**Hand-over after customer visit: bench screen printing press**

The customer prints short runs of T-shirts and hoodies by hand and sells the same set-up to other small print rooms. They need a hand-operated bench press with four print heads that turn round to two platens, so that one shirt can be loaded or dried while the other is printed. We expect 500 presses a year.

**What it must take**
- Screens in 508 x 559 mm frames, 20 to 30 mm thick. Screen, ink and squeegee weigh up to 2 kg.
- Artwork up to 350 x 400 mm, on garments from 500 mm wide laid flat.
- Squeegee pressure of 150 N anywhere along the platen's centre line.

**How it must work**
- A head lifts by at least 35 degrees. It stays up loaded, and stays down with or without a screen.
- No more than 30 N of hand force at the screen's outer edge.
- Each colour returns to within 0.25 mm sideways at that edge.
- Each screen can be shifted 4 mm either way along the head or across it, and corrected by 0.1 mm by hand.
- The gap between screen and platen adjusts over at least 8 mm.
- The print position can move 100 mm along the shirt.

**Where it goes**
- Bolted to a bench, indoors, among inks and wiping solvents.
- At most 2.4 m long with both platens at their innermost printing positions. When only one station is in use, the other end should give back 100 mm of bench.
- It goes up a staircase, so it must break down into loads no longer than 1.2 m.
- Two people lift the assembled press, so 40 kg at most.

**The maker** is a sheet-metal and welding shop that builds trade equipment in small lots. It has general machines only: no casting or moulding, and no means of making ground slideways.

---

**What the loads ask for**

Three cases matter. The first is 150 N of squeegee pressure at the tip of a platen drawn fully out. The second is a raised head holding 2 kg of screen well away from its pivot. The third is a colour that must come back to 0.25 mm at the far edge of a screen, about 1,048 mm from the spindle. Any play nearer the spindle is magnified there.

I put four arms at 90 degrees on a disc and two stations at 180 degrees. The clamp of a lowered arm ends 528 mm from the spindle, so the platen starts at 538 and its tip lies at 1,078.

**A base that goes upstairs**

One straight beam under both platens would be 1,860 mm long, which the 1.2 m limit rules out. I split it. A 450 mm centre tube, 88.9 x 63.5 x 2.8, takes an 840 mm beam of 76.2 x 50.8 x 2.1 tube in each end, 135 mm deep. The split costs about 3 kg. The beams go in with 7 mm to spare, because painted tubes cannot be a close fit. Three M8 bolts into a welded nut plate draw each beam flat against the centre tube's top wall.

With the platen 120 mm out, its tip is 1,198 from the spindle. The outer pair of bolts then carries 150 x (1,198 - 90) / (205 - 90) = 1.4 kN from the squeegee. Stiffness sets the beam's section: at the middle of a platen in its inner position it dips 150 x 583³ / (3 x 210,000 x 225,000) = 0.2 mm.

Two folded channel feet stand under the centre tube and the far beam. That same load, 1,014 mm outside the near foot, lifts the far foot with 287 N against about 155 N of the press's weight there. The feet must therefore be bolted down. Their bench holes lie beyond the top flange, open from above.

**Platens**

Each platen is 15 mm melamine-faced MDF, 540 x 450, routed, with a narrow tongue at its outer end that enters the shirt first. It is screwed from below to a folded steel bracket that slides on the beam with 2 mm of play. One hand screw at the side and one underneath take up that play. A stop bolt keeps the platen 10 mm clear of the clamp. The far beam has a second stop hole 125 mm further in, for when that station is idle.

**Turning and lifting**

The disc is 290 mm of 6.35 plate between two bought UCF204 flange bearings on a 20 mm spindle. As a head is pulled down, 30 N of hand force and 2 kg of screen tip the carousel with 31 + 15 Nm, and the lowered arm adds a little: about 50 Nm. The ball tracks are 36 mm apart, so each bearing sees 1.4 kN. In the spindle that is 50,000 / 783 = 64 MPa, against a yield of 345 for S355 of this thickness. The collar's sharp corner can raise it up to threefold, so fatigue there must be worked out before release, and a radius turned if it falls short.

A raised arm with 2 kg of screen needs about 8 Nm for itself and 2 x 9.81 x 0.51 = 10 Nm for the screen. A counterweight would have at most 100 mm between pivot and spindle, so 18 kg on each arm; that is out. I use two extension springs per arm, from lugs on the disc level with the pivot to ears on the head. Raised at 43 degrees, each pulls 490 N on a lever of 22.7 mm, 22 Nm for the pair. Lowered, the line of pull passes only 2.2 mm from the pivot: 740 N each gives 3.3 Nm, against 11.5 Nm for the bare arm. It stays down. Coil shear is 8 x 740 x 19.5 / (π x 4.5³) = 403 MPa, or 551 with the curvature factor. The hooks are bent harder than the coils, and their fatigue life is still to be calculated. Turnbuckles set the preload.

The arm is 50.8 x 28.6 x 1.6 tube on a welded axle in two bought pillow blocks. Its heel is mitred to lie parallel to the disc when raised, and lands on an 8 mm rubber pad.

**Bringing a colour back**

A V-notch locates only when the arm seats in it, so it would also set the height. Standing 0.1 mm high in a 90-degree V leaves 0.2 mm of play in all, which grows to 0.65 mm at the screen's edge. I separate the jobs. Two 50 mm polyurethane rollers steer the arm in. A parallel stainless blade under the arm then runs between two 608 ball bearings, which are set in slots to 0.05 mm of play. A rubber rest alone sets the height. The blade is bare bright bar, because the painted tube is no gauge surface.

**Moving and holding the screen**

Dovetail slides would need machining that this shop cannot do. Instead a 4.76 mm top plate lies on a base plate of the same gauge, placed by three screw links: two along the arm and one across. Each link is an M6 stud turning in a bought eye and screwing into a nut on a rod end, 1 mm a turn. Two lock knobs squeeze the plates together. Their 6 mm studs pass through 16 mm holes, which leaves 5 mm each way.

The clamp is an extruded aluminium channel, 250 mm long. With 2,000 a year a die is worthwhile, and it brings the ribs that stop the bolt heads turning and the ridge on which the channel tips. Two hand screws drive an extruded pressure bar onto the frame. Upright slots behind the channel set the gap, and two set screws level the screen.

**Making and assembling**

Tubes are sawn, drilled in jigs, welded and powder coated. Flat and folded pieces are laser cut and bent, then powder coated or zinc plated. The spindle and axles are turned. Bearings, rollers, knobs, rod ends, turnbuckles and fasteners are bought.

The foot and spindle are welded to the centre tube, and the gates, nut plates and far foot to the beams. Rests, rollers and stops go on, then the beams are bolted in and the platens slid on. The disc, with its bearing bolts slack, is lowered onto the spindle, levelled and tightened. Complete arms are bolted on in their pillow blocks. The springs go on last, with the arms up. Then gates, rests, gap and level are set, in that order.

**Check against the brief**

- Frames: met; the clamp opens to 37 mm.
- Artwork and garments: met; the platen is 450 wide and keeps that width, apart from its rounded corners, for about 448 mm. Round platen, bracket and lower knob a shirt needs about 970 mm, and one 500 mm wide has 1,000.
- Squeegee load: met in the beam, with 150 x (1,198 - 265) / 8,400 = 17 MPa at the rest's hole and some 50 at its edge, against 355 for S355. Met in the platen: 150 x 240 / 4,725 = 8 MPa where it leaves its seat, even if only the seat's 126 mm of width carries, against about 20 for MDF. Each outer bolt also pulls with 0.7 kN on the centre tube's 2.8 mm top wall; that is to be tested.
- Lift: met at 43 degrees. It holds 22 Nm against 18, and stays down bare or loaded.
- Hand force: to be tested with the dampers. Without them it is (11.5 + 13.1 - 3.3) / 0.948 = 22 N with 2 kg, which leaves them under 8 N.
- Return: to be tested. The gate's share is 0.05 x 1,048 / 323 = 0.16 mm.
- Screen shift: met, 5 mm along or across. The holes are round, so with both used together it is 3.5 mm each. The customer must say whether 4 mm is needed both ways at once; the holes would then have to be 17.5 mm.
- Correction of 0.1 mm: to be tested. It is 36 degrees of knob, but the links have backlash, so a setting is approached from one side.
- Gap: met, 0 to 12 mm.
- Print position: met, 120 mm by sliding the platen, and 100 mm for the longest artwork by shifting the shirt. With the platen 100 mm out, artwork 400 mm long would end at 638 + 400 = 1,038 mm, under the frame's outer bar, so that length has to be printed further in. From 560 to 960 mm it lies on the pushed-in platen, which stays wide up to 538 + 448 = 986 mm, and the shirt is pulled on 100 mm less far.
- Length: met at 2,156 mm, and 2,396 with both platens fully out. The idle end gives back 125 mm.
- Breakdown: met. The longest beam is 840 mm, and the carousel with its arms up is about 930 across.
- Mass: missed, at about 45.6 kg. The platens slide off without tools, which leaves about 37 kg to lift, and 3 kg for the arm dampers. The customer must say whether it may be lifted that way. If not, 5.6 kg and the weight of the arm dampers must come out of the press before release.
- Inks and solvents: to be tested on the rollers, rubber rests and heel pads.

Other weak spots: an arm without a screen, once lifted past about 11 degrees, rises by itself and should be guided by hand. At the top the springs have 22 - 8 = 14 Nm to spare, and the head can hit someone leaning over it, so each arm needs a damper on its rise, sized and tested to keep within 30 N of hand force. The adjuster knobs must not be forced while the locks are tight. The platens' routed edges are bare MDF and must be kept dry.

**Heads that fly up, and 5.6 kg too many**

The model below has no dampers yet, and nothing in it has been lightened. Release waits for the dampers, the fatigue sums for the spindle and spring hooks, the tests named above, and the customer's answers on lifting and on screen shift.

design.py (build123d, millimetres) builds the pieces and their assembly, and ends with product, the parts list, where each made piece names the folder of its shop programs. Its other words: bodies: what moves as one, the first standing still; joins: how the copies of a body hold; joints: a tree, each at 0 in the pose drawn; stops: copies that meet at the end of a range; loops: pins that close a linkage; couples: gears, screws, belts and cables; springs: their two ends; order: each copy with the way it comes from, and how far; show: about six seconds of the product at work; stands: false if it is held, hung or bolted down; mounted: what a wall, door or bench holds; carries: the load of its use; yearly: how many are made in a year; spec: the ratings, loads, sizes and flows of such a product. Part 1 of 2:

FILE: design.py
"""Four-colour, two-station bench screen printing press with micro-registration."""
from math import cos, radians, sin

from build123d import *


INCH = 25.4
SHEET, HEAD_T, PLATE = 3.42, 4.76, 6.35  # gate and cross bar; head plates and spring eye; disc and nut plate
M6_HOLE, M8_HOLE, M10_HOLE = 6.6, 9, 11
PLAY = 0.05  # left under the lock nuts of what swivels

# Base. At each station, x runs outward from the spindle.
FOOT_L, FOOT_TOP_L, FOOT_H, FOOT_W, FOOT_T, FOOT_ARC, FOOT_CORNER = 524, 440, 50, 34, 2.66, 75, 5
FOOT_X, FAR_FOOT_X = 184, 345  # the far foot stands under the far beam
BENCH_HOLES, FLANGE_HOLE = 480, 20  # for bolting the press down: apart, and from the foot's web
CENTRE_L, CENTRE_W, CENTRE_H, CENTRE_WALL = 450, 3.5 * INCH, 2.5 * INCH, 2.8
BEAM_L, BEAM_W, BEAM_H, BEAM_WALL, BEAM_X = 840, 3 * INCH, 2 * INCH, 2.1, 90
TUBE_R = 4
CENTRE_TOP = FOOT_H + CENTRE_H
BEAM_TOP = CENTRE_TOP - CENTRE_WALL  # the beams go in loosely; their bolts draw them up flat against the centre beam's top wall
BEAM_Z, FAR_FOOT_H = BEAM_TOP - BEAM_H / 2, BEAM_TOP - BEAM_H
BEAM_BOLTS = [(175, 0), (205, -20), (205, 20)]
NUT_PLATE_L, NUT_PLATE_W = 127, 2.5 * INCH  # welded into the beam's inner end
REST_X, REST_H, REST_SEAT, REST_HOLE = 265, 20, 5.6, 9

# Platen. The stop bolt keeps it 10 clear of a lowered clamp, and it prints from there to 120 further out.
PLATEN_W, PLATEN_L, PLATEN_T, PLATEN_X, STOP_X = 450, 540, 15, 538, 513
STOW = 125  # the far beam has a second hole for its stop bolt, so that its platen can be pushed in while it is not printed on
SHOULDER_X, NECK_X, NECK_W, TIP_W, PLATEN_R, NECK_R, TIP_R = 448, 468, 104, 84, 48, 62, 12
SLEEVE_L, SLEEVE_X, SLEEVE_T, SLEEVE_PLAY = 320, STOP_X + 5, 2.66, 2  # a folded U under the seat, locked from the side and from below
SLEEVE_W, SLEEVE_H = BEAM_W + SLEEVE_PLAY + 2 * SLEEVE_T, BEAM_H + SLEEVE_PLAY + SLEEVE_T
SEAT_L, SEAT_W, SEAT_T, SEAT_HOLE = 270, 126, 1.9, 4.5
SEAT_SCREWS = [(x, y) for x in (-120, 0, 120) for y in (-54, 54)]
SEAT_X = SLEEVE_X + SLEEVE_L - SEAT_L / 2
PILOT_D, PILOT_DEPTH, PLATEN_EDGE = 3, 12, 1

# Carousel
TURN = 2
HUB_BOLTS, HUB_FLANGE, HUB_BORE, HUB_H = 64, 12, 20, 33.3  # UCF204 flange bearing; a second one under the disc, on the same bolts
COLLAR_D, COLLAR_H = 26, 4  # the lower one stands on it
DISC_D, DISC_HOLE, DISC_TOP = 290, 35, CENTRE_TOP + COLLAR_H + HUB_H + PLATE
PILLOW_H, PILLOW_BOLTS, PILLOW_Y, PILLOW_FOOT, PILLOW_COLLAR = 18, 53, 38.5, 5.5, 11  # KP000 pillow block, bore 10; its collar faces the arm
PIVOT_R, PIVOT_Z = 100, DISC_TOP + PILLOW_H
TAIL_D, TAIL_L, TAIL_HOLE = 21.8, 66, 22  # welded through the beam
SPINDLE_D, SPINDLE_H, SPINDLE_CHAMFER = 19.98, DISC_TOP + 35 - CENTRE_TOP, 1
HEEL_BOLT_X, HEEL_BOLT_ROOM = 69, 10.5  # it backs up the heel pad
ANCHOR_R, ANCHOR_W, ANCHOR_H, ANCHOR_BOLT, ANCHOR_FOOT = 92, 30, 18, 18, 30  # spring eye, level with the pivots
ANCHOR_Y, ANCHOR_HOLE = 6.25, 8.5  # a hole for each spring, so that its hook stays in place

# Arm: x along it from the pivot, y to its left, z up
LIFT = 43
ARM_L, ARM_W, ARM_H, ARM_WALL, ARM_R = 329, 2 * INCH, 1.125 * INCH, 1.6, 2.5
CAP_L, CAP_W, CAP_T = ARM_H / sin(radians(LIFT)) - 1, ARM_W - 2, 2.66  # closes the mitred heel
PAD_L, PAD_T = 20, 8  # 80 Shore A; it lands on the disc and cushions an arm that rises without a screen
PAD_RELIEF = 5  # its notch is deeper than the cap's, so that it swings clear of the heel bolt's head
HEEL_X = -(PILLOW_H - PAD_T - CAP_T) / sin(radians(LIFT))
AXLE_D, AXLE_HOLE, JOURNAL_D, JOURNAL_L, JOURNAL_CHAMFER = INCH / 2, 12.8, 9.98, 17.5, 0.6  # welded through the arm
AXLE_SHOULDER = PILLOW_Y - PILLOW_COLLAR
SPACER_D = AXLE_D  # welded through the arm, dressed flush and tapped; the countersunk base screws centre on it
KEY_T, KEY_H, KEY_L, KEY_X = INCH / 4, 1.25 * INCH, 30, 208  # a blade of bright flat bar, its flanks left bare

# Gate: y across the beam, z from its top. The rollers steer the arm in, the bearings grip its key at any height, the rest sets the height.
GATE_X, GATE_W, GATE_H, EAR_W, GATE_WAIST, GATE_LOW, NOTCH_Y, NOTCH_Z, HUMP_R = 331, 126, 68, 26, 30, 26, 5.5, 12, 10
ROLLER_D, ROLLER_W, ROLLER_Z, ROLLER_SLOT = 50, 22, 54, 6
ROLLER_Y = (ARM_W + ROLLER_D) / 2 + 0.3
NEST_Z, NEST_D, NEST_HOLE, NEST_SLOT = 24, 22, 8.2, 2  # 608 bearings; their slots set them to the key
NEST_Y = (NEST_D + KEY_T + PLAY) / 2

# Head: x from the middle of the cross bar, z from the middle of the arm
HEAD_X = 253
BASE_Z = ARM_H / 2
TOP_Z = BASE_Z + HEAD_T
BAR_Z = TOP_Z + HEAD_T
BASE_BACK, BASE_FRONT, BASE_WAIST, BASE_SCREWS, SINK_HOLE, SINK_D = -8, 66, 83, (4, 64), 7, 13.5  # under the top plate
EAR_X, EAR_Y, EAR_R, EAR_HOLE, HORN_R = -24, 86, 10, 5.5, 12
LOCK_X, LOCK_Y, LOCK_HOLE, LOCK_WASHER = 43, 46, 16, 1.5  # the holes allow 5 each way
TOP_W, TOP_WAIST, TOP_FRONT_W, TOP_FRONT, TOP_DROP = 148, 65, 198, 127, 59
TOP_R = HEAD_T  # inside its bend
TOP_BEND = TOP_R + HEAD_T
GAP_W, GAP_DROP = 100, 27  # between the two tabs of its flange
TILT_Y, TILT_DROP, TILT_L = 69, 50, 8  # two set screws tip the clamp up on its ridge, to level each screen
BAR_L, BAR_W, PLUG_HOLE, BOLT_HOLE, PIVOT_HOLE = 260, 18, 6, 6.2, 6.1
LINK_L, LINK_Y, LINK_RISE = 95, 118, 14.3  # eye to ball; eye over its plate
LINK_Z = BAR_Z + SHEET + LINK_RISE
EYE_D, EYE_W, EYE_L, BALL_W, ROD_END_L, ROD_L = 14, 7, 55, 9, 36, 60
STUD_D, STUD_TAIL, STUD_CHAMFER = 6, 10, 0.5  # an adjuster's stud; its tail in the knob
SHANK_D, SHANK_L = 5.9, 5  # the stud is left plain where it turns in the eye
COUPLING_X, COUPLING_L = 20, 40  # from the ball; locked on the rod end, it is the adjuster's nut
CLAMP_L, CLAMP_W, CLAMP_H, CLAMP_WALL = 250, 47, 75, 5.3
RIDGE_H, RIDGE_W = 1, 11  # along the clamp's back; it bears on the flange right under the bolts, however the clamp is tipped
CLAMP_X = TOP_FRONT + RIDGE_H  # its back
OFF_CONTACT, CLAMP_RISE = 3, 12  # from the platen up to the screen: as it is set, and at the top of the slots
CLAMP_Z = BEAM_TOP + SEAT_T + PLATEN_T + OFF_CONTACT + CLAMP_H - CLAMP_WALL - PIVOT_Z  # its top
CLAMP_BOLT_Y, CLAMP_BOLT_DROP, CLAMP_HOLE, RIB, RIB_GAP = 76, 39, 8.4, 3, 13.4  # two ribs keep the bolts' heads from turning
JAW_X, JAW_Y, JAW_HOLE, JAW_SCREW = 24, 87, 11, 60
JAW_L, JAW_W, JAW_WALL, JAW_ROOM, JAW_SLOT = 240, 24, 2, (16, 9.6), 8.6  # its T-slot
JAW_PIN_D, JAW_PIN_Y = 3, JAW_Y + 9.5  # keep the bar from sliding off its nuts
JAW_H = JAW_ROOM[1] + 2 * JAW_WALL
JAW_Z = 2.5 - JAW_SCREW - JAW_WALL  # its underside, from the clamp's top

SPRING_D, SPRING_WIRE, SPRING_COILS, SPRING_FREE, HOOK_R = 24, 4.5, 22, 135, 9
BUCKLE_L, BUCKLE_BODY, BUCKLE_WIRE, LOOP_R = 96, 58, 4.5, 7.5
FORK_W, FORK_H, FORK_GAP, FORK_THROAT, FORK_L, FORK_BOLT = 10, 13, 7, 11.5, 16, 5  # bolted over the ear

HEXAGON = {5: (8, 3.5, 4.7), 6: (10, 4, 5.2), 8: (13, 5.3, 6.8), 10: (16, 6.4, 8.4)}  # across flats, head, nut
LOCK_NUT = {5: 6.2, 6: 7, 8: 9.2, 10: 11.4}
WASHER = {6: (6.4, 12, 1.6), 8: (8.4, 16, 1.6), 10: (10.5, 20, 2)}
INSERT_D, INSERT_L, BUSH_DEPTH = 10, 14, 12  # the steel moulded into a knob
EYE_FACE = EYE_W / 2 + PLAY
KNOB_X = EYE_FACE + HEXAGON[6][2]  # from the middle of an adjuster's eye to its knob
UP, DOWN = (Align.CENTER, Align.CENTER, Align.MIN), (Align.CENTER, Align.CENTER, Align.MAX)
STAND = (Align.CENTER, Align.MIN)
FLIP, TO_X, BACK_X = Rot(180, 0, 0), Rot(0, 90, 0), Rot(0, -90, 0)  # turn +z down, to +x, to -x

STATIONS = [Rot(0, 0, -90), Rot(0, 0, 90)]
SLIDES = [STATIONS[0], STATIONS[1] * Pos(-STOW, 0, 0)]
GATES = [s * Pos(GATE_X - SHEET, 0, BEAM_TOP) for s in STATIONS]
DISC = Pos(0, 0, DISC_TOP) * Rot(0, 0, TURN)
HUBS = [DISC, DISC * Pos(0, 0, -PLATE) * FLIP]
QUARTERS = [DISC * Rot(0, 0, 90 * k - 90) for k in range(4)]
PIVOT = Pos(PIVOT_R, 0, PILLOW_H) * Rot(0, -LIFT, 0)
ARMS = [q * PIVOT for q in QUARTERS]
HEADS = [a * Pos(HEAD_X, 0, 0) for a in ARMS]
HEEL = Pos(HEEL_X, 0, 0) * Rot(0, LIFT, 0)
CLAMPS = [h * Pos(CLAMP_X, 0, CLAMP_Z) for h in HEADS]
# Left, right and side adjuster: x from the swing eye to the rod end, the eye's stud toward -z
LINKS = [Pos(0, LINK_Y, LINK_Z), Pos(0, -LINK_Y, LINK_Z), Pos(LINK_L, LINK_Y, BASE_Z - LINK_RISE) * Rot(0, 0, -90) * FLIP]
SIDES = (1, -1)
# Where the platen's two lock screws bear on the beam, z pointing outward; the side one draws the sleeve square against the beam
PLATEN_LOCKS = [Pos(SLEEVE_X + SLEEVE_L / 2, 0, BEAM_Z) * place for place in (Pos(0, -SLEEVE_PLAY / 2, -BEAM_H / 2) * FLIP, Pos(0, -BEAM_W / 2, 0) * Rot(90, 0, 0))]
HUB_GRUBS = [Rot(0, 0, turn) * Pos(SPINDLE_D / 2, 0, 28.8) * TO_X for turn in (0, 120)]  # the tips of the bearings' set screws
PILLOW_GRUB = Pos(JOURNAL_D / 2, 0, 8.2) * TO_X  # one of each pillow block's two


def spring_line(side):
    """Where a spring and its turnbuckle lie on the arm, and the spring's fitted length."""
    face = Plane(PIVOT.inverse() * Rot(0, 0, 45 * side) * Pos(ANCHOR_R - HEAD_T / 2, -side * ANCHOR_Y, ANCHOR_H) * TO_X)
    ear = Vector(HEAD_X + EAR_X, side * EAR_Y, BASE_Z + HEAD_T / 2)
    rim = face.origin + (ear.project_to_plane(face) - face.origin).normalized() * (ANCHOR_HOLE / 2 - PLAY)  # where the hook bears
    way = (ear - rim).normalized()
    across = way.cross(Vector(0, 0, 1)).normalized()
    bolt = ear - way * ((EAR_HOLE - FORK_BOLT) / 2 - 0.1)
    start = rim - way * SPRING_WIRE / 2
    end = bolt - way * (BUCKLE_L + LOOP_R - (BUCKLE_WIRE + SPRING_WIRE) / 2 - 0.2)
    spring = Plane(start, x_dir=way.cross(face.z_dir).cross(way), z_dir=way)
    return spring.location, Plane(bolt, x_dir=-way, z_dir=across.cross(way)).location, round((end - start).length, 1)


SPRING_L = spring_line(1)[2]


# ---------------------------------------------------------------- made pieces

def tube(w, h, wall, r, start, end):
    """Rectangular tube along x."""
    with BuildPart() as part:
        with BuildSketch(Plane.YZ.offset(start)):
            RectangleRounded(w, h, r)
            RectangleRounded(w - 2 * wall, h - 2 * wall, r - wall, mode=Mode.SUBTRACT)
        extrude(amount=end - start)
    return part.part


def make_centre_beam():
    with BuildPart() as beam:
        add(tube(CENTRE_W, CENTRE_H, CENTRE_WALL, TUBE_R, -CENTRE_L / 2, CENTRE_L / 2))
        Hole(TAIL_HOLE / 2)
        with Locations(*[(side * x, y) for x, y in BEAM_BOLTS for side in SIDES]):
            Cylinder(M8_HOLE / 2, CENTRE_H, align=UP, mode=Mode.SUBTRACT)
    return beam.part


def make_platen_beam():
    with BuildPart() as beam:
        add(tube(BEAM_W, BEAM_H, BEAM_WALL, TUBE_R, 0, BEAM_L))
        with Locations(*[(x - BEAM_X, y) for x, y in BEAM_BOLTS]):
            Cylinder(M8_HOLE / 2, BEAM_H, align=UP, mode=Mode.SUBTRACT)
        with Locations((STOP_X - BEAM_X, 0)):
            Hole(M6_HOLE / 2)
        with Locations((REST_X - BEAM_X, 0)):
            Cylinder(REST_HOLE / 2, BEAM_H, align=UP, mode=Mode.SUBTRACT)
    return beam.part


def make_far_beam():
    with BuildPart() as beam:
        add(make_platen_beam())
        with Locations((STOP_X - STOW - BEAM_X, 0)):
            Hole(M6_HOLE / 2)
    return beam.part


def make_nut_plate():
    with BuildPart() as plate:
        Box(NUT_PLATE_L, NUT_PLATE_W, PLATE, align=(Align.MIN, Align.CENTER, Align.CENTER))
        with Locations(*[(x - BEAM_X, y) for x, y in BEAM_BOLTS]):
            Hole(4)  # tapped M8
    return plate.part


def make_arm_spacer():
    with BuildPart() as spacer:
        Cylinder(SPACER_D / 2, ARM_H)
        Hole(3)  # tapped M6
    return spacer.part


def foot_web(height):
    """The flat of the web between its bends, with both ends rounded off."""
    low, high = 2 * FOOT_T, height - 2 * FOOT_T
    with BuildSketch() as web:
        with BuildLine():
            Polyline((FOOT_L / 2, low), (0, low), (0, high), (FOOT_TOP_L / 2, high))
            RadiusArc((FOOT_TOP_L / 2, high), (FOOT_L / 2, low), FOOT_ARC)
        make_face()
        mirror(about=Plane.YZ)
    return web.sketch


def foot_channel(height):
    """A channel along x, its web at y = 0, open toward +y."""
    with BuildPart() as foot:
        with BuildSketch(Plane.YZ):
            with Locations((FOOT_W, height / 2)):
                RectangleRounded(2 * FOOT_W, height, 2 * FOOT_T)
                RectangleRounded(2 * (FOOT_W - FOOT_T), height - 2 * FOOT_T, FOOT_T, mode=Mode.SUBTRACT)
        extrude(amount=FOOT_L / 2, both=True)
        with BuildSketch(Plane.XZ):
            add(foot_web(height))
            Rectangle(FOOT_L, 2 * FOOT_T, align=STAND)
            Rectangle(FOOT_TOP_L, height, align=STAND)
        extrude(amount=-FOOT_W, mode=Mode.INTERSECT)
        fillet(foot.edges().filter_by(Axis.Z).group_by(Axis.Y)[-1], FOOT_CORNER)
        with Locations((-BENCH_HOLES / 2, FLANGE_HOLE), (BENCH_HOLES / 2, FLANGE_HOLE)):
            Cylinder(M8_HOLE / 2, FOOT_T, align=UP, mode=Mode.SUBTRACT)
    return foot.part


def make_near_foot():
    return foot_channel(FOOT_H)


def make_far_foot():
    return foot_channel(FAR_FOOT_H)


def make_gate():
    with BuildPart() as gate:
        with BuildSketch() as outline:
            Polygon((0, 0), (GATE_W / 2, 0), (GATE_W / 2, GATE_H), (GATE_W / 2 - EAR_W, GATE_H), (GATE_WAIST, GATE_LOW),
                    (NOTCH_Y + HUMP_R, GATE_LOW), (NOTCH_Y, NEST_Z), (NOTCH_Y, NOTCH_Z), (0, NOTCH_Z), align=None)
            fillet(outline.vertices().group_by(Axis.Y)[-1], 11)
            fillet(outline.vertices().group_by(Axis.Y)[0].sort_by(Axis.X)[-1], 4)
            with Locations((NOTCH_Y + HUMP_R, NEST_Z)):
                Circle(HUMP_R)
            fillet([v for v in outline.vertices() if v.X > 0 and round(v.Y, 3) in (NOTCH_Z, GATE_LOW)], 2)
            with Locations((NEST_Y, NEST_Z)):
                SlotCenterToCenter(NEST_SLOT, NEST_HOLE, mode=Mode.SUBTRACT)
            with Locations((ROLLER_Y, ROLLER_Z)):
                SlotCenterToCenter(ROLLER_SLOT, BOLT_HOLE, mode=Mode.SUBTRACT)
            mirror(about=Plane.YZ)
        extrude(amount=SHEET)
    return gate.part


def make_platen():
    with BuildPart() as platen:
        with BuildSketch():
            with BuildLine():
                FilletPolyline((0, 0), (0, PLATEN_W / 2), (SHOULDER_X, PLATEN_W / 2), (NECK_X, NECK_W / 2), (PLATEN_L, TIP_W / 2), (PLATEN_L, 0),
                               radius=(PLATEN_R, PLATEN_R, NECK_R, TIP_R))
                mirror(about=Plane.XZ)
            make_face()
        extrude(amount=PLATEN_T, dir=(0, 0, 1))
        fillet(platen.edges().group_by(Axis.Z)[-1], PLATEN_EDGE)
        with Locations(*[(SEAT_X - PLATEN_X + x, y) for x, y in SEAT_SCREWS]):
            Cylinder(PILOT_D / 2, PILOT_DEPTH, align=UP, mode=Mode.SUBTRACT)
    return platen.part


def sleeve_wall():
    """A side above its bend; it slopes back from the stop to the seat."""
    with BuildSketch() as wall:
        Polygon((-SLEEVE_L / 2, 2 * SLEEVE_T), (SLEEVE_L / 2, 2 * SLEEVE_T), (SLEEVE_L / 2, SLEEVE_H), (SLEEVE_L / 2 - SEAT_L, SLEEVE_H), align=None)
    return wall.sketch


def make_platen_sleeve():
    """Its underside lies on z = 0."""
    with BuildPart() as sleeve:
        add(tube(SLEEVE_W, 2 * SLEEVE_W, SLEEVE_T, 2 * SLEEVE_T, -SLEEVE_L / 2, SLEEVE_L / 2).translate((0, 0, SLEEVE_W)))
        with BuildSketch(Plane.XZ):
            add(sleeve_wall())
            Rectangle(SLEEVE_L, 2 * SLEEVE_T, align=STAND)
        extrude(amount=SLEEVE_W, both=True, mode=Mode.INTERSECT)
        with Locations(Pos(), Pos(0, 0, SLEEVE_H - BEAM_H / 2) * Rot(90, 0, 0)):
            Cylinder(M8_HOLE / 2, SLEEVE_W, align=UP, mode=Mode.SUBTRACT)
    return sleeve.part


def make_platen_seat():
    with BuildPart() as seat:
        with BuildSketch():
            RectangleRounded(SEAT_L, SEAT_W, 10)
            with Locations(*SEAT_SCREWS):
                Circle(SEAT_HOLE / 2, mode=Mode.SUBTRACT)
        extrude(amount=SEAT_T)
    return seat.part


def make_spindle():
    """z = 0 lies on the centre beam."""
    with BuildPart() as spindle:
        Cylinder(TAIL_D / 2, TAIL_L, align=DOWN)
        Cylinder(COLLAR_D / 2, COLLAR_H, align=UP)
        Cylinder(SPINDLE_D / 2, SPINDLE_H, align=UP)  # slips into both UCF204
        rims = spindle.edges().filter_by(GeomType.CIRCLE).group_by(Axis.Z)
        chamfer(rims[0] + rims[-1], SPINDLE_CHAMFER)
    return spindle.part


def anchor_leg(length, radius):
    """A flat of the spring eye: y from its bend to its rounded end."""
    with BuildSketch() as leg:
        Rectangle(ANCHOR_W, length, align=STAND)
        fillet(leg.vertices().group_by(Axis.Y)[-1], radius)
    return leg.sketch


ANCHOR_END = ANCHOR_W / 2 - ANCHOR_Y
ANCHOR_LEGS = (ANCHOR_H + ANCHOR_END - 2 * HEAD_T, ANCHOR_END), (ANCHOR_FOOT - 1.5 * HEAD_T, 12)  # eye and foot


def make_spring_eye():
    """The eye stands about x = 0; its foot points to the hub, along -x."""
    with BuildPart() as eye:
        with BuildSketch(Plane.XZ):
            with Locations((-1.5 * HEAD_T, 2 * HEAD_T)):
                Circle(2 * HEAD_T)
                Circle(HEAD_T, mode=Mode.SUBTRACT)
                Rectangle(2 * HEAD_T, 2 * HEAD_T, align=(Align.MIN, Align.MAX), mode=Mode.INTERSECT)
        extrude(amount=ANCHOR_W / 2, both=True)
        with BuildSketch(Plane((-HEAD_T / 2, 0, 2 * HEAD_T), x_dir=(0, 1, 0), z_dir=(1, 0, 0))):
            add(anchor_leg(*ANCHOR_LEGS[0]))
        extrude(amount=HEAD_T)
        with BuildSketch(Plane((-1.5 * HEAD_T, 0, 0), x_dir=(0, 1, 0), z_dir=(0, 0, 1))):
            add(anchor_leg(*ANCHOR_LEGS[1]))
        extrude(amount=HEAD_T)
        with Locations(*[Pos(0, side * ANCHOR_Y, ANCHOR_H) * TO_X for side in SIDES]):
            Hole(ANCHOR_HOLE / 2)
        with Locations((-ANCHOR_BOLT, 0)):
            Hole(M8_HOLE / 2)
    return eye.part


def disc_holes(*points):
    """The points of one quarter of the disc, repeated four times."""
    return [tuple(Vector(*p).rotate(Axis.Z, 90 * k))[:2] for k in range(4) for p in points]


PILLOW_SCREWS = [(PIVOT_R + end * PILLOW_BOLTS / 2, side * PILLOW_Y) for side in SIDES for end in SIDES]

def make_disc():
    with BuildPart() as disc:
        Cylinder(DISC_D / 2, PLATE, align=UP)
        Hole(DISC_HOLE / 2)
        with Locations(*disc_holes((HUB_BOLTS / 2, HUB_BOLTS / 2), (HEEL_BOLT_X, 0))):
            Hole(M10_HOLE / 2)
        with PolarLocations(ANCHOR_R - ANCHOR_BOLT, 4, 45):
            Hole(M8_HOLE / 2)
        with Locations(*disc_holes(*PILLOW_SCREWS)):
            Hole(M6_HOLE / 2)
    return disc.part


def make_arm():
    with BuildPart() as arm:
        add(tube(ARM_W, ARM_H, ARM_WALL, ARM_R, -ARM_W, ARM_L))
        split(bisect_by=Plane((HEEL_X, 0, 0), z_dir=(sin(radians(LIFT)), 0, cos(radians(LIFT)))))
        with Locations(Plane.XZ):
            Cylinder(AXLE_HOLE / 2, ARM_W, mode=Mode.SUBTRACT)
        with Locations(*[(HEAD_X + x, 0) for x in BASE_SCREWS]):
            Hole(AXLE_HOLE / 2)
    return arm.part

def heel_plate(length, thickness, relief=0):
    """It starts at the heel's tip, and is notched there round the heel bolt."""
    with BuildPart() as plate:
        with BuildSketch() as outline:
            with Locations(((length - CAP_L) / 2, 0)):
                Rectangle(length, CAP_W)
            with Locations((HEEL_BOLT_X + relief - PIVOT_R - HEEL_X * cos(radians(LIFT)), 0)):
                Circle(HEEL_BOLT_ROOM, mode=Mode.SUBTRACT)
            fillet(outline.vertices(), ARM_R)
        extrude(amount=thickness)
    return plate.part


def make_heel_cap():
    return heel_plate(CAP_L, CAP_T)


def make_heel_pad():
    return heel_plate(PAD_L, PAD_T, PAD_RELIEF)


def make_axle():
    with BuildPart() as axle:
        Cylinder(AXLE_D / 2, 2 * AXLE_SHOULDER)
        Cylinder(JOURNAL_D / 2, 2 * (AXLE_SHOULDER + JOURNAL_L))  # slips into the KP000
        rims = axle.edges().filter_by(GeomType.CIRCLE).group_by(Axis.Z)
        chamfer(rims[0] + rims[-1], JOURNAL_CHAMFER)
    return axle.part


def make_index_key():
    with BuildPart() as key:
        Box(KEY_L, KEY_T, KEY_H, align=(Align.MIN, Align.CENTER, Align.CENTER))
    return key.part


def base_outline():
    """Horns in front carry the adjusters, ears behind take the turnbuckles."""
    with BuildSketch() as outline:
        Polygon((BASE_BACK, 0), (ARM_L - HEAD_X, 0), (ARM_L - HEAD_X, ARM_W / 2), (BASE_FRONT, LOCK_Y), (BASE_FRONT, BASE_WAIST + 8), (BASE_BACK, BASE_WAIST), align=None)
        for centre, r, root in (((LINK_L, LINK_Y), HORN_R, (25, 73)), ((EAR_X, EAR_Y), EAR_R, (8, 70))):
            span = Vector(*centre) - Vector(*root)
            with Locations(Pos(Vector(*root) + span / 2)):
                SlotCenterToCenter(span.length, 2 * r, rotation=Vector(1, 0).get_signed_angle(span, Vector(0, 0, 1)))
        fillet([v for v in outline.vertices() if v.Y > 0 and round(v.X, 3) in (BASE_BACK, BASE_FRONT)], 8)
        mirror(about=Plane.XZ)
    return outline.sketch


def make_base_plate():
    with BuildPart() as plate:
        extrude(base_outline(), HEAD_T)
        for x, y, d in ((LINK_L, LINK_Y, PIVOT_HOLE), (EAR_X, EAR_Y, EAR_HOLE), (LOCK_X, LOCK_Y, 6)):  # the last is tapped M6
            with Locations((x, y), (x, -y)):
                Hole(d / 2)
        with Locations(*[(x, 0, HEAD_T) for x in BASE_SCREWS]):
            CounterSinkHole(SINK_HOLE / 2, SINK_D / 2, counter_sink_angle=90)
    return plate.part


def top_outline():
    """The top plate as far as its bend."""
    bend = TOP_FRONT - TOP_BEND
    with BuildSketch() as outline:
        Polygon((-BAR_W / 2, 0), (bend, 0), (bend, TOP_FRONT_W / 2), (bend - 3, TOP_FRONT_W / 2), (TOP_WAIST, TOP_W / 2), (-BAR_W / 2, TOP_W / 2), align=None)
        with Locations((LOCK_X, LOCK_Y)):
            Circle(LOCK_HOLE / 2, mode=Mode.SUBTRACT)
        mirror(about=Plane.XZ)
        with Locations((LINK_L, LINK_Y - LINK_L)):
            Circle(BOLT_HOLE / 2, mode=Mode.SUBTRACT)
    return outline.sketch


def top_flange():
    """The flange that the clamp is bolted to, as far as its bend; y runs down from the plate's top."""
    with BuildSketch() as flange:
        with Locations((0, TOP_BEND)):
            Rectangle(TOP_FRONT_W, TOP_DROP - TOP_BEND, align=STAND)
        with Locations((0, GAP_DROP)):
            Rectangle(GAP_W, TOP_DROP, align=STAND, mode=Mode.SUBTRACT)
        fillet([v for v in flange.vertices() if v.Y > TOP_BEND + 1], 6)
        with Locations(*[(side * CLAMP_BOLT_Y, BAR_Z - CLAMP_Z + CLAMP_BOLT_DROP + OFF_CONTACT - CLAMP_RISE / 2) for side in SIDES]):
            SlotCenterToCenter(CLAMP_RISE + 8 - CLAMP_HOLE, CLAMP_HOLE, rotation=90, mode=Mode.SUBTRACT)
    return flange.sketch


def make_top_plate():
    with BuildPart() as plate:
        extrude(top_outline(), HEAD_T)
        with BuildSketch(Plane.XZ):
            with Locations((TOP_FRONT - TOP_BEND, -TOP_R)):
                Circle(TOP_BEND)
                Circle(TOP_R, mode=Mode.SUBTRACT)
                Rectangle(TOP_BEND, TOP_BEND, align=Align.MIN, mode=Mode.INTERSECT)
        extrude(amount=TOP_FRONT_W / 2, both=True)
        with BuildSketch(Plane((TOP_FRONT, 0, HEAD_T), x_dir=(0, 1, 0), z_dir=(-1, 0, 0))):
            add(top_flange())
        extrude(amount=HEAD_T)
        with Locations(*[Pos(TOP_FRONT, side * TILT_Y, HEAD_T - TILT_DROP) * TO_X for side in SIDES]):
            Hole(3)  # tapped M6
    return plate.part


def make_cross_bar():
    with BuildPart() as bar:
        with BuildSketch():
            RectangleRounded(BAR_W, BAR_L, 3)
            Circle(PLUG_HOLE / 2, mode=Mode.SUBTRACT)  # for a plug weld; the back edge is welded too
            with Locations((0, LINK_Y), (0, -LINK_Y)):
                Circle(PIVOT_HOLE / 2, mode=Mode.SUBTRACT)
        extrude(amount=SHEET)
    return bar.part


def make_adjuster_stud():
    """M6 from both ends, with a plain, greased shank between them; its knob seats on z = 0."""
    with BuildPart() as stud:
        with Locations((0, 0, -ROD_L)):
            Cylinder(STUD_D / 2, ROD_L + STUD_TAIL, align=UP)
        with Locations((0, 0, -KNOB_X)):
            Cylinder(STUD_D, SHANK_L, mode=Mode.SUBTRACT)
            Cylinder(SHANK_D / 2, SHANK_L)
        rims = stud.edges().filter_by(GeomType.CIRCLE).group_by(Axis.Z)
        chamfer(rims[0] + rims[-1], STUD_CHAMFER)
    return stud.part


def clamp_section():
    """x from the back of the channel, y from its top."""
    with BuildSketch() as section:
        Rectangle(CLAMP_W, CLAMP_H, align=(Align.MIN, Align.MAX))
        with Locations((CLAMP_WALL, -CLAMP_WALL)):
            Rectangle(CLAMP_W, CLAMP_H - 2 * CLAMP_WALL, align=(Align.MIN, Align.MAX), mode=Mode.SUBTRACT)
        with Locations((16, -CLAMP_WALL)):
            Rectangle(RIB, RIB)
        with Locations(*[(CLAMP_WALL, side * (RIB_GAP + RIB) / 2 - CLAMP_BOLT_DROP) for side in SIDES]):
            Rectangle(2 * RIB, RIB)
        with Locations((0, -CLAMP_BOLT_DROP)):
            Rectangle(2 * RIDGE_H, RIDGE_W)
        with Locations((CLAMP_WALL, -55), (CLAMP_WALL, -62)):
            Rectangle(2 * RIB, 2)  # beads that the frame is pushed against
        with Locations((CLAMP_W - 6, 0), (CLAMP_W - 6, CLAMP_WALL - CLAMP_H)):
            Rectangle(2, 2, mode=Mode.SUBTRACT)  # flutes
        fillet(section.vertices(), 0.4)
    return section.sketch


def make_clamp_channel():
    with BuildPart() as channel:
        with BuildSketch(Plane.XZ):
            add(clamp_section())
        extrude(amount=CLAMP_L / 2, both=True)
        with Locations(*[(JAW_X, side * JAW_Y) for side in SIDES]):
            Cylinder(JAW_HOLE / 2, CLAMP_WALL, align=DOWN, mode=Mode.SUBTRACT)
        with Locations(*[Pos(-RIDGE_H, side * CLAMP_BOLT_Y, -CLAMP_BOLT_DROP) * TO_X for side in SIDES]):
            Cylinder(CLAMP_HOLE / 2, RIDGE_H + CLAMP_WALL, align=UP, mode=Mode.SUBTRACT)
    return channel.part


def jaw_section():
    """A sole with a T-slot in which the nuts of the clamp screws turn."""
    with BuildSketch() as section:
        Rectangle(JAW_W, JAW_WALL, align=STAND)
        Rectangle(JAW_ROOM[0] + 2 * JAW_WALL, JAW_H, align=STAND)
        with Locations((0, JAW_WALL)):
            Rectangle(*JAW_ROOM, align=STAND, mode=Mode.SUBTRACT)
            Rectangle(JAW_SLOT, JAW_H, align=STAND, mode=Mode.SUBTRACT)
        fillet(section.vertices(), 0.4)
    return section.sketch


def make_pressure_bar():
    with BuildPart() as bar:
        with BuildSketch(Plane.XZ):
            add(jaw_section())
        extrude(amount=JAW_L / 2, both=True)
        with Locations(*[Pos(0, side * JAW_PIN_Y, JAW_H / 2) * TO_X for side in SIDES]):
            Cylinder(JAW_PIN_D / 2, JAW_W, mode=Mode.SUBTRACT)
    return bar.part


def wire_ring(radius, wire):
    """Round wire bent about z."""
    with BuildPart() as ring:
        with BuildSketch(Plane.XZ):
            with Locations((radius, 0)):
                Circle(wire / 2)
        revolve(axis=Axis.Z)
    return ring.part


def make_spring():
    with BuildPart() as spring:
        with Locations((0, 0, SPRING_L / 2)):
            Cylinder(SPRING_D / 2, SPRING_L - 4 * HOOK_R + SPRING_WIRE)
        Hole(SPRING_D / 2 - SPRING_WIRE)
        with Locations(*[Pos(0, 0, z) * Rot(90, 0, 0) for z in (HOOK_R, SPRING_L - HOOK_R)]):
            add(wire_ring(HOOK_R, SPRING_WIRE))
        Box(2 * SPRING_D, 2 * SPRING_D, SPRING_L, align=UP, mode=Mode.INTERSECT)
    return spring.part


# ---------------------------------------------------------------- bought pieces

def hexagon(flats, height):
    with BuildPart() as part:
        with BuildSketch():
            RegularPolygon(flats / 2, 6, major_radius=False, rotation=30)
        extrude(amount=height)
        with BuildSketch(Plane.XZ):
            Polygon((0, 0), (flats / 2, 0), (0.6 * flats, 0.07 * flats), (0.6 * flats, height - 0.07 * flats), (flats / 2, height), (0, height), align=None)
        revolve(axis=Axis.Z, mode=Mode.INTERSECT)
    return part.part


def make_ring(bore, outside, height):
    with BuildPart() as ring:
        Cylinder(outside / 2, height, align=UP)
        Hole(bore / 2)
    return ring.part


def make_bolt(d, length):
    with BuildPart() as bolt:
        add(hexagon(*HEXAGON[d][:2]))
        Cylinder(d / 2, length, align=DOWN)
    return bolt.part


def make_nut(d, locking=False):
    flats, _, height = HEXAGON[d]
    with BuildPart() as nut:
        add(hexagon(flats, height))
        if locking:
            Cylinder(0.45 * flats, LOCK_NUT[d], align=UP)
        Hole(d / 2)
    return nut.part


def make_weld_nut():
    with BuildPart() as nut:
        add(hexagon(14, 6.5))
        Hole(4)
    return nut.part


def make_socket_screw(d, length, head, height, edge, key, shoulder=0):
    """Cap, button and pan heads, and the shoulder screw."""
    with BuildPart() as screw:
        with Locations((0, 0, shoulder)):
            Cylinder(head / 2, height, align=UP)
        (fillet if edge > 2 else chamfer)(screw.edges().sort_by(Axis.Z)[-1], edge)
        with BuildSketch(Plane.XY.offset(shoulder + height)):
            RegularPolygon(key / 2, 6, major_radius=False)
        extrude(amount=-0.55 * height, mode=Mode.SUBTRACT)
        if shoulder:
            Cylinder(d / 2 + 1, shoulder, align=UP)
        Cylinder(d / 2, length, align=DOWN)
    return screw.part


def make_set_screw(d, length):
    with BuildPart() as screw:
        Cylinder(d / 2, length, align=DOWN)
        with BuildSketch():
            RegularPolygon(d / 4, 6, major_radius=False)
        extrude(amount=-length / 2, mode=Mode.SUBTRACT)
    return screw.part


def make_countersunk_screw():
    with BuildPart() as screw:
        Cone(3, 6.7, 3.7, align=DOWN)
        Cylinder(3, 20, align=DOWN)
        with BuildSketch():
            RegularPolygon(2, 6, major_radius=False)
        extrude(amount=-2.5, mode=Mode.SUBTRACT)
    return screw.part


def make_rivet_nut(d, body, head, length):
    # As sold; once set, its neck folds to a collar behind the wall
    with BuildPart() as nut:
        Cylinder(head / 2, 1.5, align=UP)
        Cylinder(body / 2, length, align=DOWN)
        Hole(d / 2)
    return nut.part


def make_knob(d):
    """Seven-lobed star grip; its hub seats on z = 0."""
    with BuildPart() as knob:
        with BuildSketch(Plane.XY.offset(0.32 * d)) as star:
            Circle(0.51 * d)
            with PolarLocations(0.6 * d, 7):
                Circle(0.19 * d, mode=Mode.SUBTRACT)
            fillet(star.vertices(), 0.06 * d)
        extrude(amount=0.32 * d)
        with BuildSketch(Plane.XZ):
            with BuildLine():
                Polyline((0, 0.64 * d), (0, 0), (0.52 * d, 0), (0.52 * d, 0.49 * d), (0.45 * d, 0.57 * d))
                RadiusArc((0.45 * d, 0.57 * d), (0, 0.64 * d), -1.5 * d)
            make_face()
        revolve(axis=Axis.Z, mode=Mode.INTERSECT)
        Cone(0.25 * d, 0.28 * d, 0.32 * d, align=UP)
        Cylinder(INSERT_D / 2, INSERT_L, align=UP, mode=Mode.SUBTRACT)
    return knob.part


def make_knob_stud(d, length):
    with BuildPart() as stud:
        Cylinder(INSERT_D / 2, INSERT_L, align=UP)
        Cylinder(d / 2, length, align=DOWN)
    return stud.part


def make_knob_bush():
    with BuildPart() as bush:
        Cylinder(INSERT_D / 2, INSERT_L, align=UP)
        Cylinder(STUD_D / 2, BUSH_DEPTH, align=UP, mode=Mode.SUBTRACT)
    return bush.part


def make_swing_eye():
    with BuildPart() as eye:
        Cylinder(3, EYE_L, align=DOWN)
        Cylinder(EYE_D / 2, EYE_W, rotation=(0, 90, 0))
        Cylinder(3, EYE_W, rotation=(0, 90, 0), mode=Mode.SUBTRACT)  # 6 H9, DIN 444
    return eye.part


def make_rod_end():
    with BuildPart() as body:
        Cylinder(10, 6.75)
        chamfer(body.edges().filter_by(GeomType.CIRCLE), 0.3)
        with Locations(BACK_X):
            Cylinder(3, ROD_END_L, align=UP)
        Sphere(6.38, mode=Mode.SUBTRACT)
    return body.part


def make_coupling_nut():
    with BuildPart() as nut:
        add(hexagon(10, COUPLING_L))
        Hole(3)
    return nut.part


def make_rod_end_ball():
    with BuildPart() as ball:
        Sphere(6.35)
        Box(13, 13, BALL_W - 0.1, mode=Mode.INTERSECT)
        Cylinder(4.4, BALL_W)
        Hole(3)
    return ball.part


def make_turnbuckle():
    """Fork round the origin, open frame and closed eye along +x."""
    middle = (FORK_L + BUCKLE_L - LOOP_R) / 2
    with BuildPart() as buckle:
        with BuildSketch():
            Circle(FORK_W / 2)
            Rectangle(FORK_L, FORK_W, align=(Align.MIN, Align.CENTER))
        extrude(amount=FORK_H / 2, both=True)
        fillet(buckle.edges().filter_by(Axis.Y).group_by(Axis.X)[-1], 4)
        Box(2 * FORK_THROAT, FORK_W, FORK_GAP, mode=Mode.SUBTRACT)
        Hole(FORK_BOLT / 2 + 0.1)
        with Locations(Pos(FORK_L, 0, 0) * TO_X):
            Cylinder(BUCKLE_WIRE / 2 - 0.1, BUCKLE_L - LOOP_R - FORK_L, align=UP)
        with Locations(Pos(BUCKLE_L, 0, 0) * Rot(90, 0, 0)):
            add(wire_ring(LOOP_R, BUCKLE_WIRE))
        with BuildSketch():
            with Locations((middle, 0)):
                SlotOverall(BUCKLE_BODY, 13)
                SlotOverall(BUCKLE_BODY - 16, 8, mode=Mode.SUBTRACT)
        extrude(amount=3.5, both=True)
        with Locations((middle, 0)):
            Box(20, 6, 6, mode=Mode.SUBTRACT)  # between the ends of the two screws
    return buckle.part


def make_hub_housing():
    with BuildPart() as housing:
        with BuildSketch():
            RectangleRounded(86, 86, 11)
        extrude(amount=HUB_FLANGE)
        fillet(housing.edges().group_by(Axis.Z)[-1], 1.5)
        with Locations((0, 0, HUB_FLANGE)):
            Cone(29.5, 27.6, 13.5, align=UP)
        with Locations(Pos(0, 0, 20) * BACK_X):  # grease nipple
            Cylinder(3.5, 34, align=UP)
            Cylinder(2.2, 38, align=UP)
        with Locations((0, 0, 22.5)):
            Cylinder(21, 3, align=UP, mode=Mode.SUBTRACT)
        Hole(14.15)
        with Locations((0, 0, 15)):
            Cylinder(17.05, 8.1, mode=Mode.SUBTRACT)  # ball track
        with GridLocations(HUB_BOLTS, HUB_BOLTS, 2, 2):
            Hole(6)
    return housing.part


def make_hub_ring():
    with BuildPart() as ring:
        with Locations((0, 0, HUB_H)):
            Cylinder(14.1, 31, align=DOWN)
        chamfer(ring.edges().filter_by(GeomType.CIRCLE), 0.6)
        with Locations((0, 0, 15)):
            Cylinder(17, 8)  # ball track
        Hole(HUB_BORE / 2)
        with Locations(*HUB_GRUBS):
            Cylinder(3, 12, mode=Mode.SUBTRACT)
    return ring.part


def make_pillow_housing():
    with BuildPart() as housing:
        with BuildSketch():
            SlotOverall(67, 15)
        extrude(amount=PILLOW_FOOT)
        with BuildSketch(Plane.XZ):
            with Locations((0, PILLOW_H)):
                Circle(17)
            Polygon((-19, 0), (19, 0), (16.5, PILLOW_H), (-16.5, PILLOW_H), align=None)
        extrude(amount=6, both=True)
        with Locations((PILLOW_BOLTS / 2, 0), (-PILLOW_BOLTS / 2, 0)):
            Hole(3.5)
        with Locations(*[Pos(0, 6 * side, PILLOW_H) * Rot(90, 0, 0) for side in SIDES]):
            Cylinder(12, 3, mode=Mode.SUBTRACT)
        with Locations(Pos(0, 0, PILLOW_H) * Rot(90, 0, 0)):
            Cylinder(7.55, 12, mode=Mode.SUBTRACT)
            Cylinder(9.05, 4.1, mode=Mode.SUBTRACT)  # ball track
    return housing.part


def make_pillow_ring():
    with BuildPart() as ring:
        with Locations((0, 0, PILLOW_COLLAR)):
            Cylinder(7.5, 17.5, align=DOWN)
        Cylinder(9, 4)  # ball track
        Hole(5)
        with Locations(PILLOW_GRUB):
            Cylinder(2, 6, mode=Mode.SUBTRACT)
    return ring.part


def make_bearing_outer(inner_ring, d, width):
    with BuildPart() as ring:
        add(make_ring(inner_ring + 0.1, d, width))
        with Locations((0, 0, 0), (0, 0, width)):
            Cylinder(0.43 * d, 0.6, mode=Mode.SUBTRACT)  # shields
    return ring.part


def make_roller_tyre():
    with BuildPart() as tyre:
        Cylinder(ROLLER_D / 2, ROLLER_W)
        fillet(tyre.edges().filter_by(GeomType.CIRCLE), 5)
        Hole(14.5)
    return tyre.part


def make_roller_hub():
    with BuildPart() as hub:
        Cylinder(14.5, ROLLER_W)
        with Locations((0, 0, -ROLLER_W / 2), (0, 0, ROLLER_W / 2)):
            Cylinder(11, 3, mode=Mode.SUBTRACT)
        Cylinder(7, 24.8)
        Hole(4.05)
    return hub.part


def make_arm_rest():
    with BuildPart() as rest:
        Cone(19, 16, REST_H, align=UP)
        fillet(rest.edges().sort_by(Axis.Z)[-1], 1.9)
        with Locations((0, 0, REST_H)):
            CounterBoreHole(3.2, 6.5, REST_H - REST_SEAT)
    return rest.part


if __name__ == "__main__":
    nut6, nut8, lock6, lock8, lock10 = make_nut(6), make_nut(8), make_nut(6, True), make_nut(8, True), make_nut(10, True)
    washer6, washer8, washer10 = (make_ring(*WASHER[d]) for d in (6, 8, 10))
    knob50, knob40, bush, rod = make_knob(50), make_knob(40), make_knob_bush(), make_adjuster_stud()

    def at(piece, frames, *places):
        return [frame * place * piece for frame in frames for place in places or [Pos()]]

    def pair(x, y, z, turn=Pos()):
        return [Pos(x, side * y, z) * turn for side in SIDES]

    links = [h * link for h in HEADS for link in LINKS]
    rings = [a * Pos(0, side * PILLOW_Y, 0) * Rot(90 * side, 0, 0) for a in ARMS for side in SIDES]
    forks = [a * spring_line(side)[1] for a in ARMS for side in SIDES]
    rest_z = PIVOT_Z - ARM_H / 2 - REST_H
    grip = Pos(-KNOB_X, 0, 0) * BACK_X  # an adjuster's knob; its nut is jammed against it
    inner_nut = Pos(0, 0, PLAY - LINK_RISE)
    anchor = Rot(0, 0, 45) * Pos(ANCHOR_R, 0, 0)
    side_post = Pos(LINK_L, LINK_Y - LINK_L, 0)
    assembly = Compound(children=[
        Pos(0, 0, FOOT_H + CENTRE_H / 2) * Rot(0, 0, 90) * make_centre_beam(),  # Centre beam
        Pos(0, -FOOT_X, 0) * make_near_foot(),  # Near foot
        Pos(0, FAR_FOOT_X, 0) * make_far_foot(),  # Far foot
        Pos(0, 0, CENTRE_TOP) * make_spindle(),  # Spindle

        STATIONS[0] * Pos(BEAM_X, 0, BEAM_Z) * make_platen_beam(),  # Platen beam
        STATIONS[1] * Pos(BEAM_X, 0, BEAM_Z) * make_far_beam(),  # Far beam
        *at(make_nut_plate(), STATIONS, Pos(BEAM_X, 0, BEAM_TOP - BEAM_WALL - PLATE / 2)),  # Nut plate
        *at(washer8, STATIONS, *[Pos(x, y, CENTRE_TOP) for x, y in BEAM_BOLTS]),  # Beam washer
        *at(make_bolt(8, 16), STATIONS, *[Pos(x, y, CENTRE_TOP + 1.6) for x, y in BEAM_BOLTS]),  # Beam bolt
        *at(make_bolt(6, 60), SLIDES, Pos(STOP_X, 0, BEAM_TOP)),  # Stop bolt
        *at(lock6, SLIDES, Pos(STOP_X, 0, BEAM_TOP - BEAM_H) * FLIP),  # Stop nut

        *at(make_rivet_nut(6, 8.9, 13, 14), STATIONS, Pos(REST_X, 0, BEAM_TOP)),  # Rest rivet nut
        *at(make_arm_rest(), STATIONS, Pos(REST_X, 0, rest_z)),  # Arm rest
        *at(make_socket_screw(6, 55, 10.5, 3.3, 2.6, 4), STATIONS, Pos(REST_X, 0, rest_z + REST_SEAT)),  # Rest screw
        *at(nut6, STATIONS, Pos(REST_X, 0, rest_z) * FLIP, Pos(REST_X, 0, BEAM_TOP + 1.5)),  # Rest nut
        *at(make_gate(), GATES, Plane.YZ.location),  # Gate
        *at(make_socket_screw(6, 11, 13, 5.5, 0.6, 4, 25), GATES, *pair(-1.6, ROLLER_Y, ROLLER_Z, BACK_X)),  # Roller screw
        *at(washer6, GATES, *pair(0, ROLLER_Y, ROLLER_Z, BACK_X)),  # Roller washer
        *at(nut6, GATES, *pair(SHEET, ROLLER_Y, ROLLER_Z, TO_X)),  # Roller nut
        *at(make_roller_hub(), GATES, *pair(-14.1, ROLLER_Y, ROLLER_Z, TO_X)),  # Roller hub
        *at(make_roller_tyre(), GATES, *pair(-14.1, ROLLER_Y, ROLLER_Z, TO_X)),  # Roller tyre
        *at(make_bolt(8, 20), GATES, *pair(SHEET, NEST_Y, NEST_Z, TO_X)),  # Gate bolt
        *at(make_ring(8.05, 14, 1), GATES, *pair(0, NEST_Y, NEST_Z, BACK_X)),  # Gate shim
        *at(make_ring(8, 12.5, 7), GATES, *pair(-1, NEST_Y, NEST_Z, BACK_X)),  # Gate bearing inner
        *at(make_bearing_outer(12.5, NEST_D, 7), GATES, *pair(-1, NEST_Y, NEST_Z, BACK_X)),  # Gate bearing outer
        *at(nut8, GATES, *pair(-8, NEST_Y, NEST_Z, BACK_X)),  # Gate nut
        *at(make_platen_sleeve(), SLIDES, Pos(SLEEVE_X + SLEEVE_L / 2, -SLEEVE_PLAY / 2, BEAM_TOP - SLEEVE_H)),  # Platen sleeve
        *at(make_platen_seat(), SLIDES, Pos(SEAT_X, 0, BEAM_TOP)),  # Platen seat
        *at(make_platen(), SLIDES, Pos(PLATEN_X, 0, BEAM_TOP + SEAT_T)),  # Platen
        *at(make_socket_screw(4.2, 13, 8, 3.5, 1.5, 2.5), SLIDES, *[Pos(SEAT_X + x, y, BEAM_TOP) * FLIP for x, y in SEAT_SCREWS]),  # Platen screw
        *at(make_weld_nut(), SLIDES, *[lock * Pos(0, 0, SLEEVE_PLAY + SLEEVE_T) for lock in PLATEN_LOCKS]),  # Weld nut
        *at(make_knob(32), SLIDES, *[lock * Pos(0, 0, 20) for lock in PLATEN_LOCKS]),  # Platen knob
        *at(make_knob_stud(8, 20), SLIDES, *[lock * Pos(0, 0, 20) for lock in PLATEN_LOCKS]),  # Platen stud
        DISC * Pos(0, 0, -PLATE) * make_disc(),  # Disc
        *at(make_hub_housing(), HUBS),  # Hub housing
        *at(make_hub_ring(), HUBS),  # Hub ring
        *at(make_set_screw(6, 5), HUBS, *[grub * Pos(0, 0, 5) for grub in HUB_GRUBS]),  # Hub grub
        *at(make_bolt(10, 45), QUARTERS, Pos(HUB_BOLTS / 2, HUB_BOLTS / 2, HUB_FLANGE + 2)),  # Hub bolt
        *at(make_bolt(10, 20), QUARTERS, Pos(HEEL_BOLT_X, 0, 0)),  # Heel bolt
        *at(washer10, QUARTERS, Pos(HUB_BOLTS / 2, HUB_BOLTS / 2, HUB_FLANGE)),  # Hub washer
        *at(lock10, QUARTERS, Pos(HUB_BOLTS / 2, HUB_BOLTS / 2, -PLATE - HUB_FLANGE) * FLIP, Pos(HEEL_BOLT_X, 0, -PLATE) * FLIP),  # Disc nut
        *at(make_spring_eye(), QUARTERS, anchor),  # Spring eye
        *at(make_bolt(8, 25), QUARTERS, anchor * Pos(-ANCHOR_BOLT, 0, HEAD_T)),  # Spring eye bolt
        *at(lock8, QUARTERS, anchor * Pos(-ANCHOR_BOLT, 0, -PLATE) * FLIP),  # Spring eye nut
        *at(make_pillow_housing(), QUARTERS, *pair(PIVOT_R, PILLOW_Y, 0)),  # Pillow block
        *at(make_pillow_ring(), rings),  # Pillow ring
        *at(make_set_screw(4, 3), rings, PILLOW_GRUB * Pos(0, 0, 3)),  # Pillow grub
        *at(make_socket_screw(6, 25, 10.5, 3.3, 2.6, 4), QUARTERS, *[Pos(x, y, PILLOW_FOOT) for x, y in PILLOW_SCREWS]),  # Pillow screw
        *at(lock6, QUARTERS, *[Pos(x, y, -PLATE) * FLIP for x, y in PILLOW_SCREWS]),  # Pillow nut
        *at(make_arm(), ARMS),  # Arm
        *at(make_heel_cap(), ARMS, HEEL * Pos(0, 0, -CAP_T)),  # Heel cap
        *at(make_heel_pad(), ARMS, HEEL * Pos(0, 0, -CAP_T - PAD_T)),  # Heel pad
        *at(make_axle(), ARMS, Rot(90, 0, 0)),  # Axle
        *at(make_index_key(), ARMS, Pos(KEY_X, 0, -(ARM_H + KEY_H) / 2)),  # Index key
        *at(make_spring(), ARMS, *[spring_line(side)[0] for side in SIDES]),  # Spring
        *at(make_turnbuckle(), forks),  # Turnbuckle
        *at(make_bolt(FORK_BOLT, 20), forks, Pos(0, 0, FORK_H / 2)),  # Fork bolt
        *at(make_nut(FORK_BOLT, True), forks, Pos(0, 0, -FORK_H / 2) * FLIP),  # Fork nut
        *at(make_base_plate(), HEADS, Pos(0, 0, BASE_Z)),  # Base plate
        *at(make_arm_spacer(), HEADS, *[Pos(x, 0, 0) for x in BASE_SCREWS]),  # Arm spacer
        *at(make_countersunk_screw(), HEADS, *[Pos(x, 0, TOP_Z) for x in BASE_SCREWS]),  # Base screw
        *at(make_top_plate(), HEADS, Pos(0, 0, TOP_Z)),  # Top plate
        *at(make_set_screw(6, TILT_L), HEADS, *pair(CLAMP_X - TILT_L, TILT_Y, BAR_Z - TILT_DROP, BACK_X)),  # Tilt screw
        *at(make_cross_bar(), HEADS, Pos(0, 0, BAR_Z)),  # Cross bar
        *at(make_ring(6.4, 30, LOCK_WASHER), HEADS, *pair(LOCK_X, LOCK_Y, BAR_Z)),  # Lock washer
        *at(knob50, HEADS, *pair(LOCK_X, LOCK_Y, BAR_Z + LOCK_WASHER)),  # Lock knob
        *at(make_knob_stud(6, 12), HEADS, *pair(LOCK_X, LOCK_Y, BAR_Z + LOCK_WASHER)),  # Lock stud
        *at(make_socket_screw(6, 40, 10.5, 3.3, 2.6, 4), HEADS, Pos(LINK_L, -LINK_Y, BASE_Z) * FLIP, side_post * Pos(0, 0, BAR_Z)),  # Post
        *at(nut6, HEADS, Pos(LINK_L, -LINK_Y, TOP_Z), side_post * Pos(0, 0, TOP_Z) * FLIP),  # Post nut
        *at(make_swing_eye(), links),  # Swing eye
        *at(nut6, links, inner_nut),  # Inner eye nut
        *at(lock6, HEADS, *[link * Pos(0, 0, -LINK_RISE - t - PLAY) * FLIP for link, t in zip(LINKS, (SHEET, SHEET, HEAD_T))]),  # Outer eye nut
        *at(nut6, links, Pos(-EYE_FACE, 0, 0) * BACK_X),  # Knob nut
        *at(lock6, links, Pos(EYE_FACE, 0, 0) * TO_X),  # Rod nut
        *at(make_rod_end(), links, Pos(LINK_L, 0, 0)),  # Rod end
        *at(make_coupling_nut(), links, Pos(LINK_L - COUPLING_X, 0, 0) * BACK_X),  # Coupling nut
        *at(make_rod_end_ball(), links, Pos(LINK_L, 0, 0)),  # Ball
        *at(nut6, links, Pos(LINK_L, 0, -BALL_W / 2) * FLIP),  # Ball seat nut
        *at(lock6, links, Pos(LINK_L, 0, BALL_W / 2)),  # Ball nut
        *at(knob40, HEADS, LINKS[0] * grip, LINKS[1] * grip),  # Adjuster knob
        *at(bush, HEADS, LINKS[0] * grip, LINKS[1] * grip),  # Adjuster bush
        *at(rod, HEADS, LINKS[0] * grip, LINKS[1] * grip),  # Adjuster stud
        *at(knob50, HEADS, LINKS[2] * grip),  # Side knob
        *at(bush, HEADS, LINKS[2] * grip),  # Side bush
        *at(rod, HEADS, LINKS[2] * grip),  # Side stud
        *at(make_clamp_channel(), CLAMPS),  # Clamp channel
        *at(make_bolt(8, 20), CLAMPS, *pair(CLAMP_WALL, CLAMP_BOLT_Y, -CLAMP_BOLT_DROP, TO_X)),  # Clamp bolt
        *at(washer8, CLAMPS, *pair(-RIDGE_H - HEAD_T, CLAMP_BOLT_Y, -CLAMP_BOLT_DROP, BACK_X)),  # Clamp washer
        *at(nut8, CLAMPS, *pair(-RIDGE_H - HEAD_T - 1.6, CLAMP_BOLT_Y, -CLAMP_BOLT_DROP, BACK_X)),  # Clamp nut
        *at(make_rivet_nut(8, 10.9, 16, 19), CLAMPS, *pair(JAW_X, JAW_Y, 0)),  # Clamp rivet nut
        *at(knob50, CLAMPS, *pair(JAW_X, JAW_Y, JAW_Z + JAW_WALL + JAW_SCREW)),  # Clamp knob
        *at(make_knob_stud(8, JAW_SCREW), CLAMPS, *pair(JAW_X, JAW_Y, JAW_Z + JAW_WALL + JAW_SCREW)),  # Clamp stud
        *at(lock8, CLAMPS, *pair(JAW_X, JAW_Y, JAW_Z + JAW_H - JAW_WALL - 0.2, FLIP)),  # Tip nut
        *at(make_pressure_bar(), CLAMPS, Pos(JAW_X, 0, JAW_Z)),  # Pressure bar
        *at(make_ring(1.8, JAW_PIN_D, 20), CLAMPS, *pair(JAW_X - 10, JAW_PIN_Y, JAW_Z + JAW_H / 2, TO_X)),  # Bar pin
    ])


# ---------------------------------------------------------------- the product

GREY, RED, BLACK, ZINC = "#8e9294 paint", "#d81e26 plastic", "black plastic", "zinc steel"
STEEL, STRONG = "mild steel S235", "structural steel S355"


def made(material, finish, *names):
    return {name: {"folder": name.lower().replace(" ", "_"), "material": material, "finish": finish} for name in names}


def standard(size, *names, finish=ZINC):
    return {name: {"bought": size, "finish": finish} for name in names}


def unit(sold_as, material, finish, grams, *threads):
    return {"bought": sold_as, "material": material, "finish": finish, "grams": grams, "threads": list(threads)}


def thread(male, d, start, end, axis=(0, 0, 1)):
    return {"male": male, "d": d, "pitch": {4: 0.7, 6: 1, 8: 1.25}[d], "from": [a * start for a in axis], "to": [a * end for a in axis]}
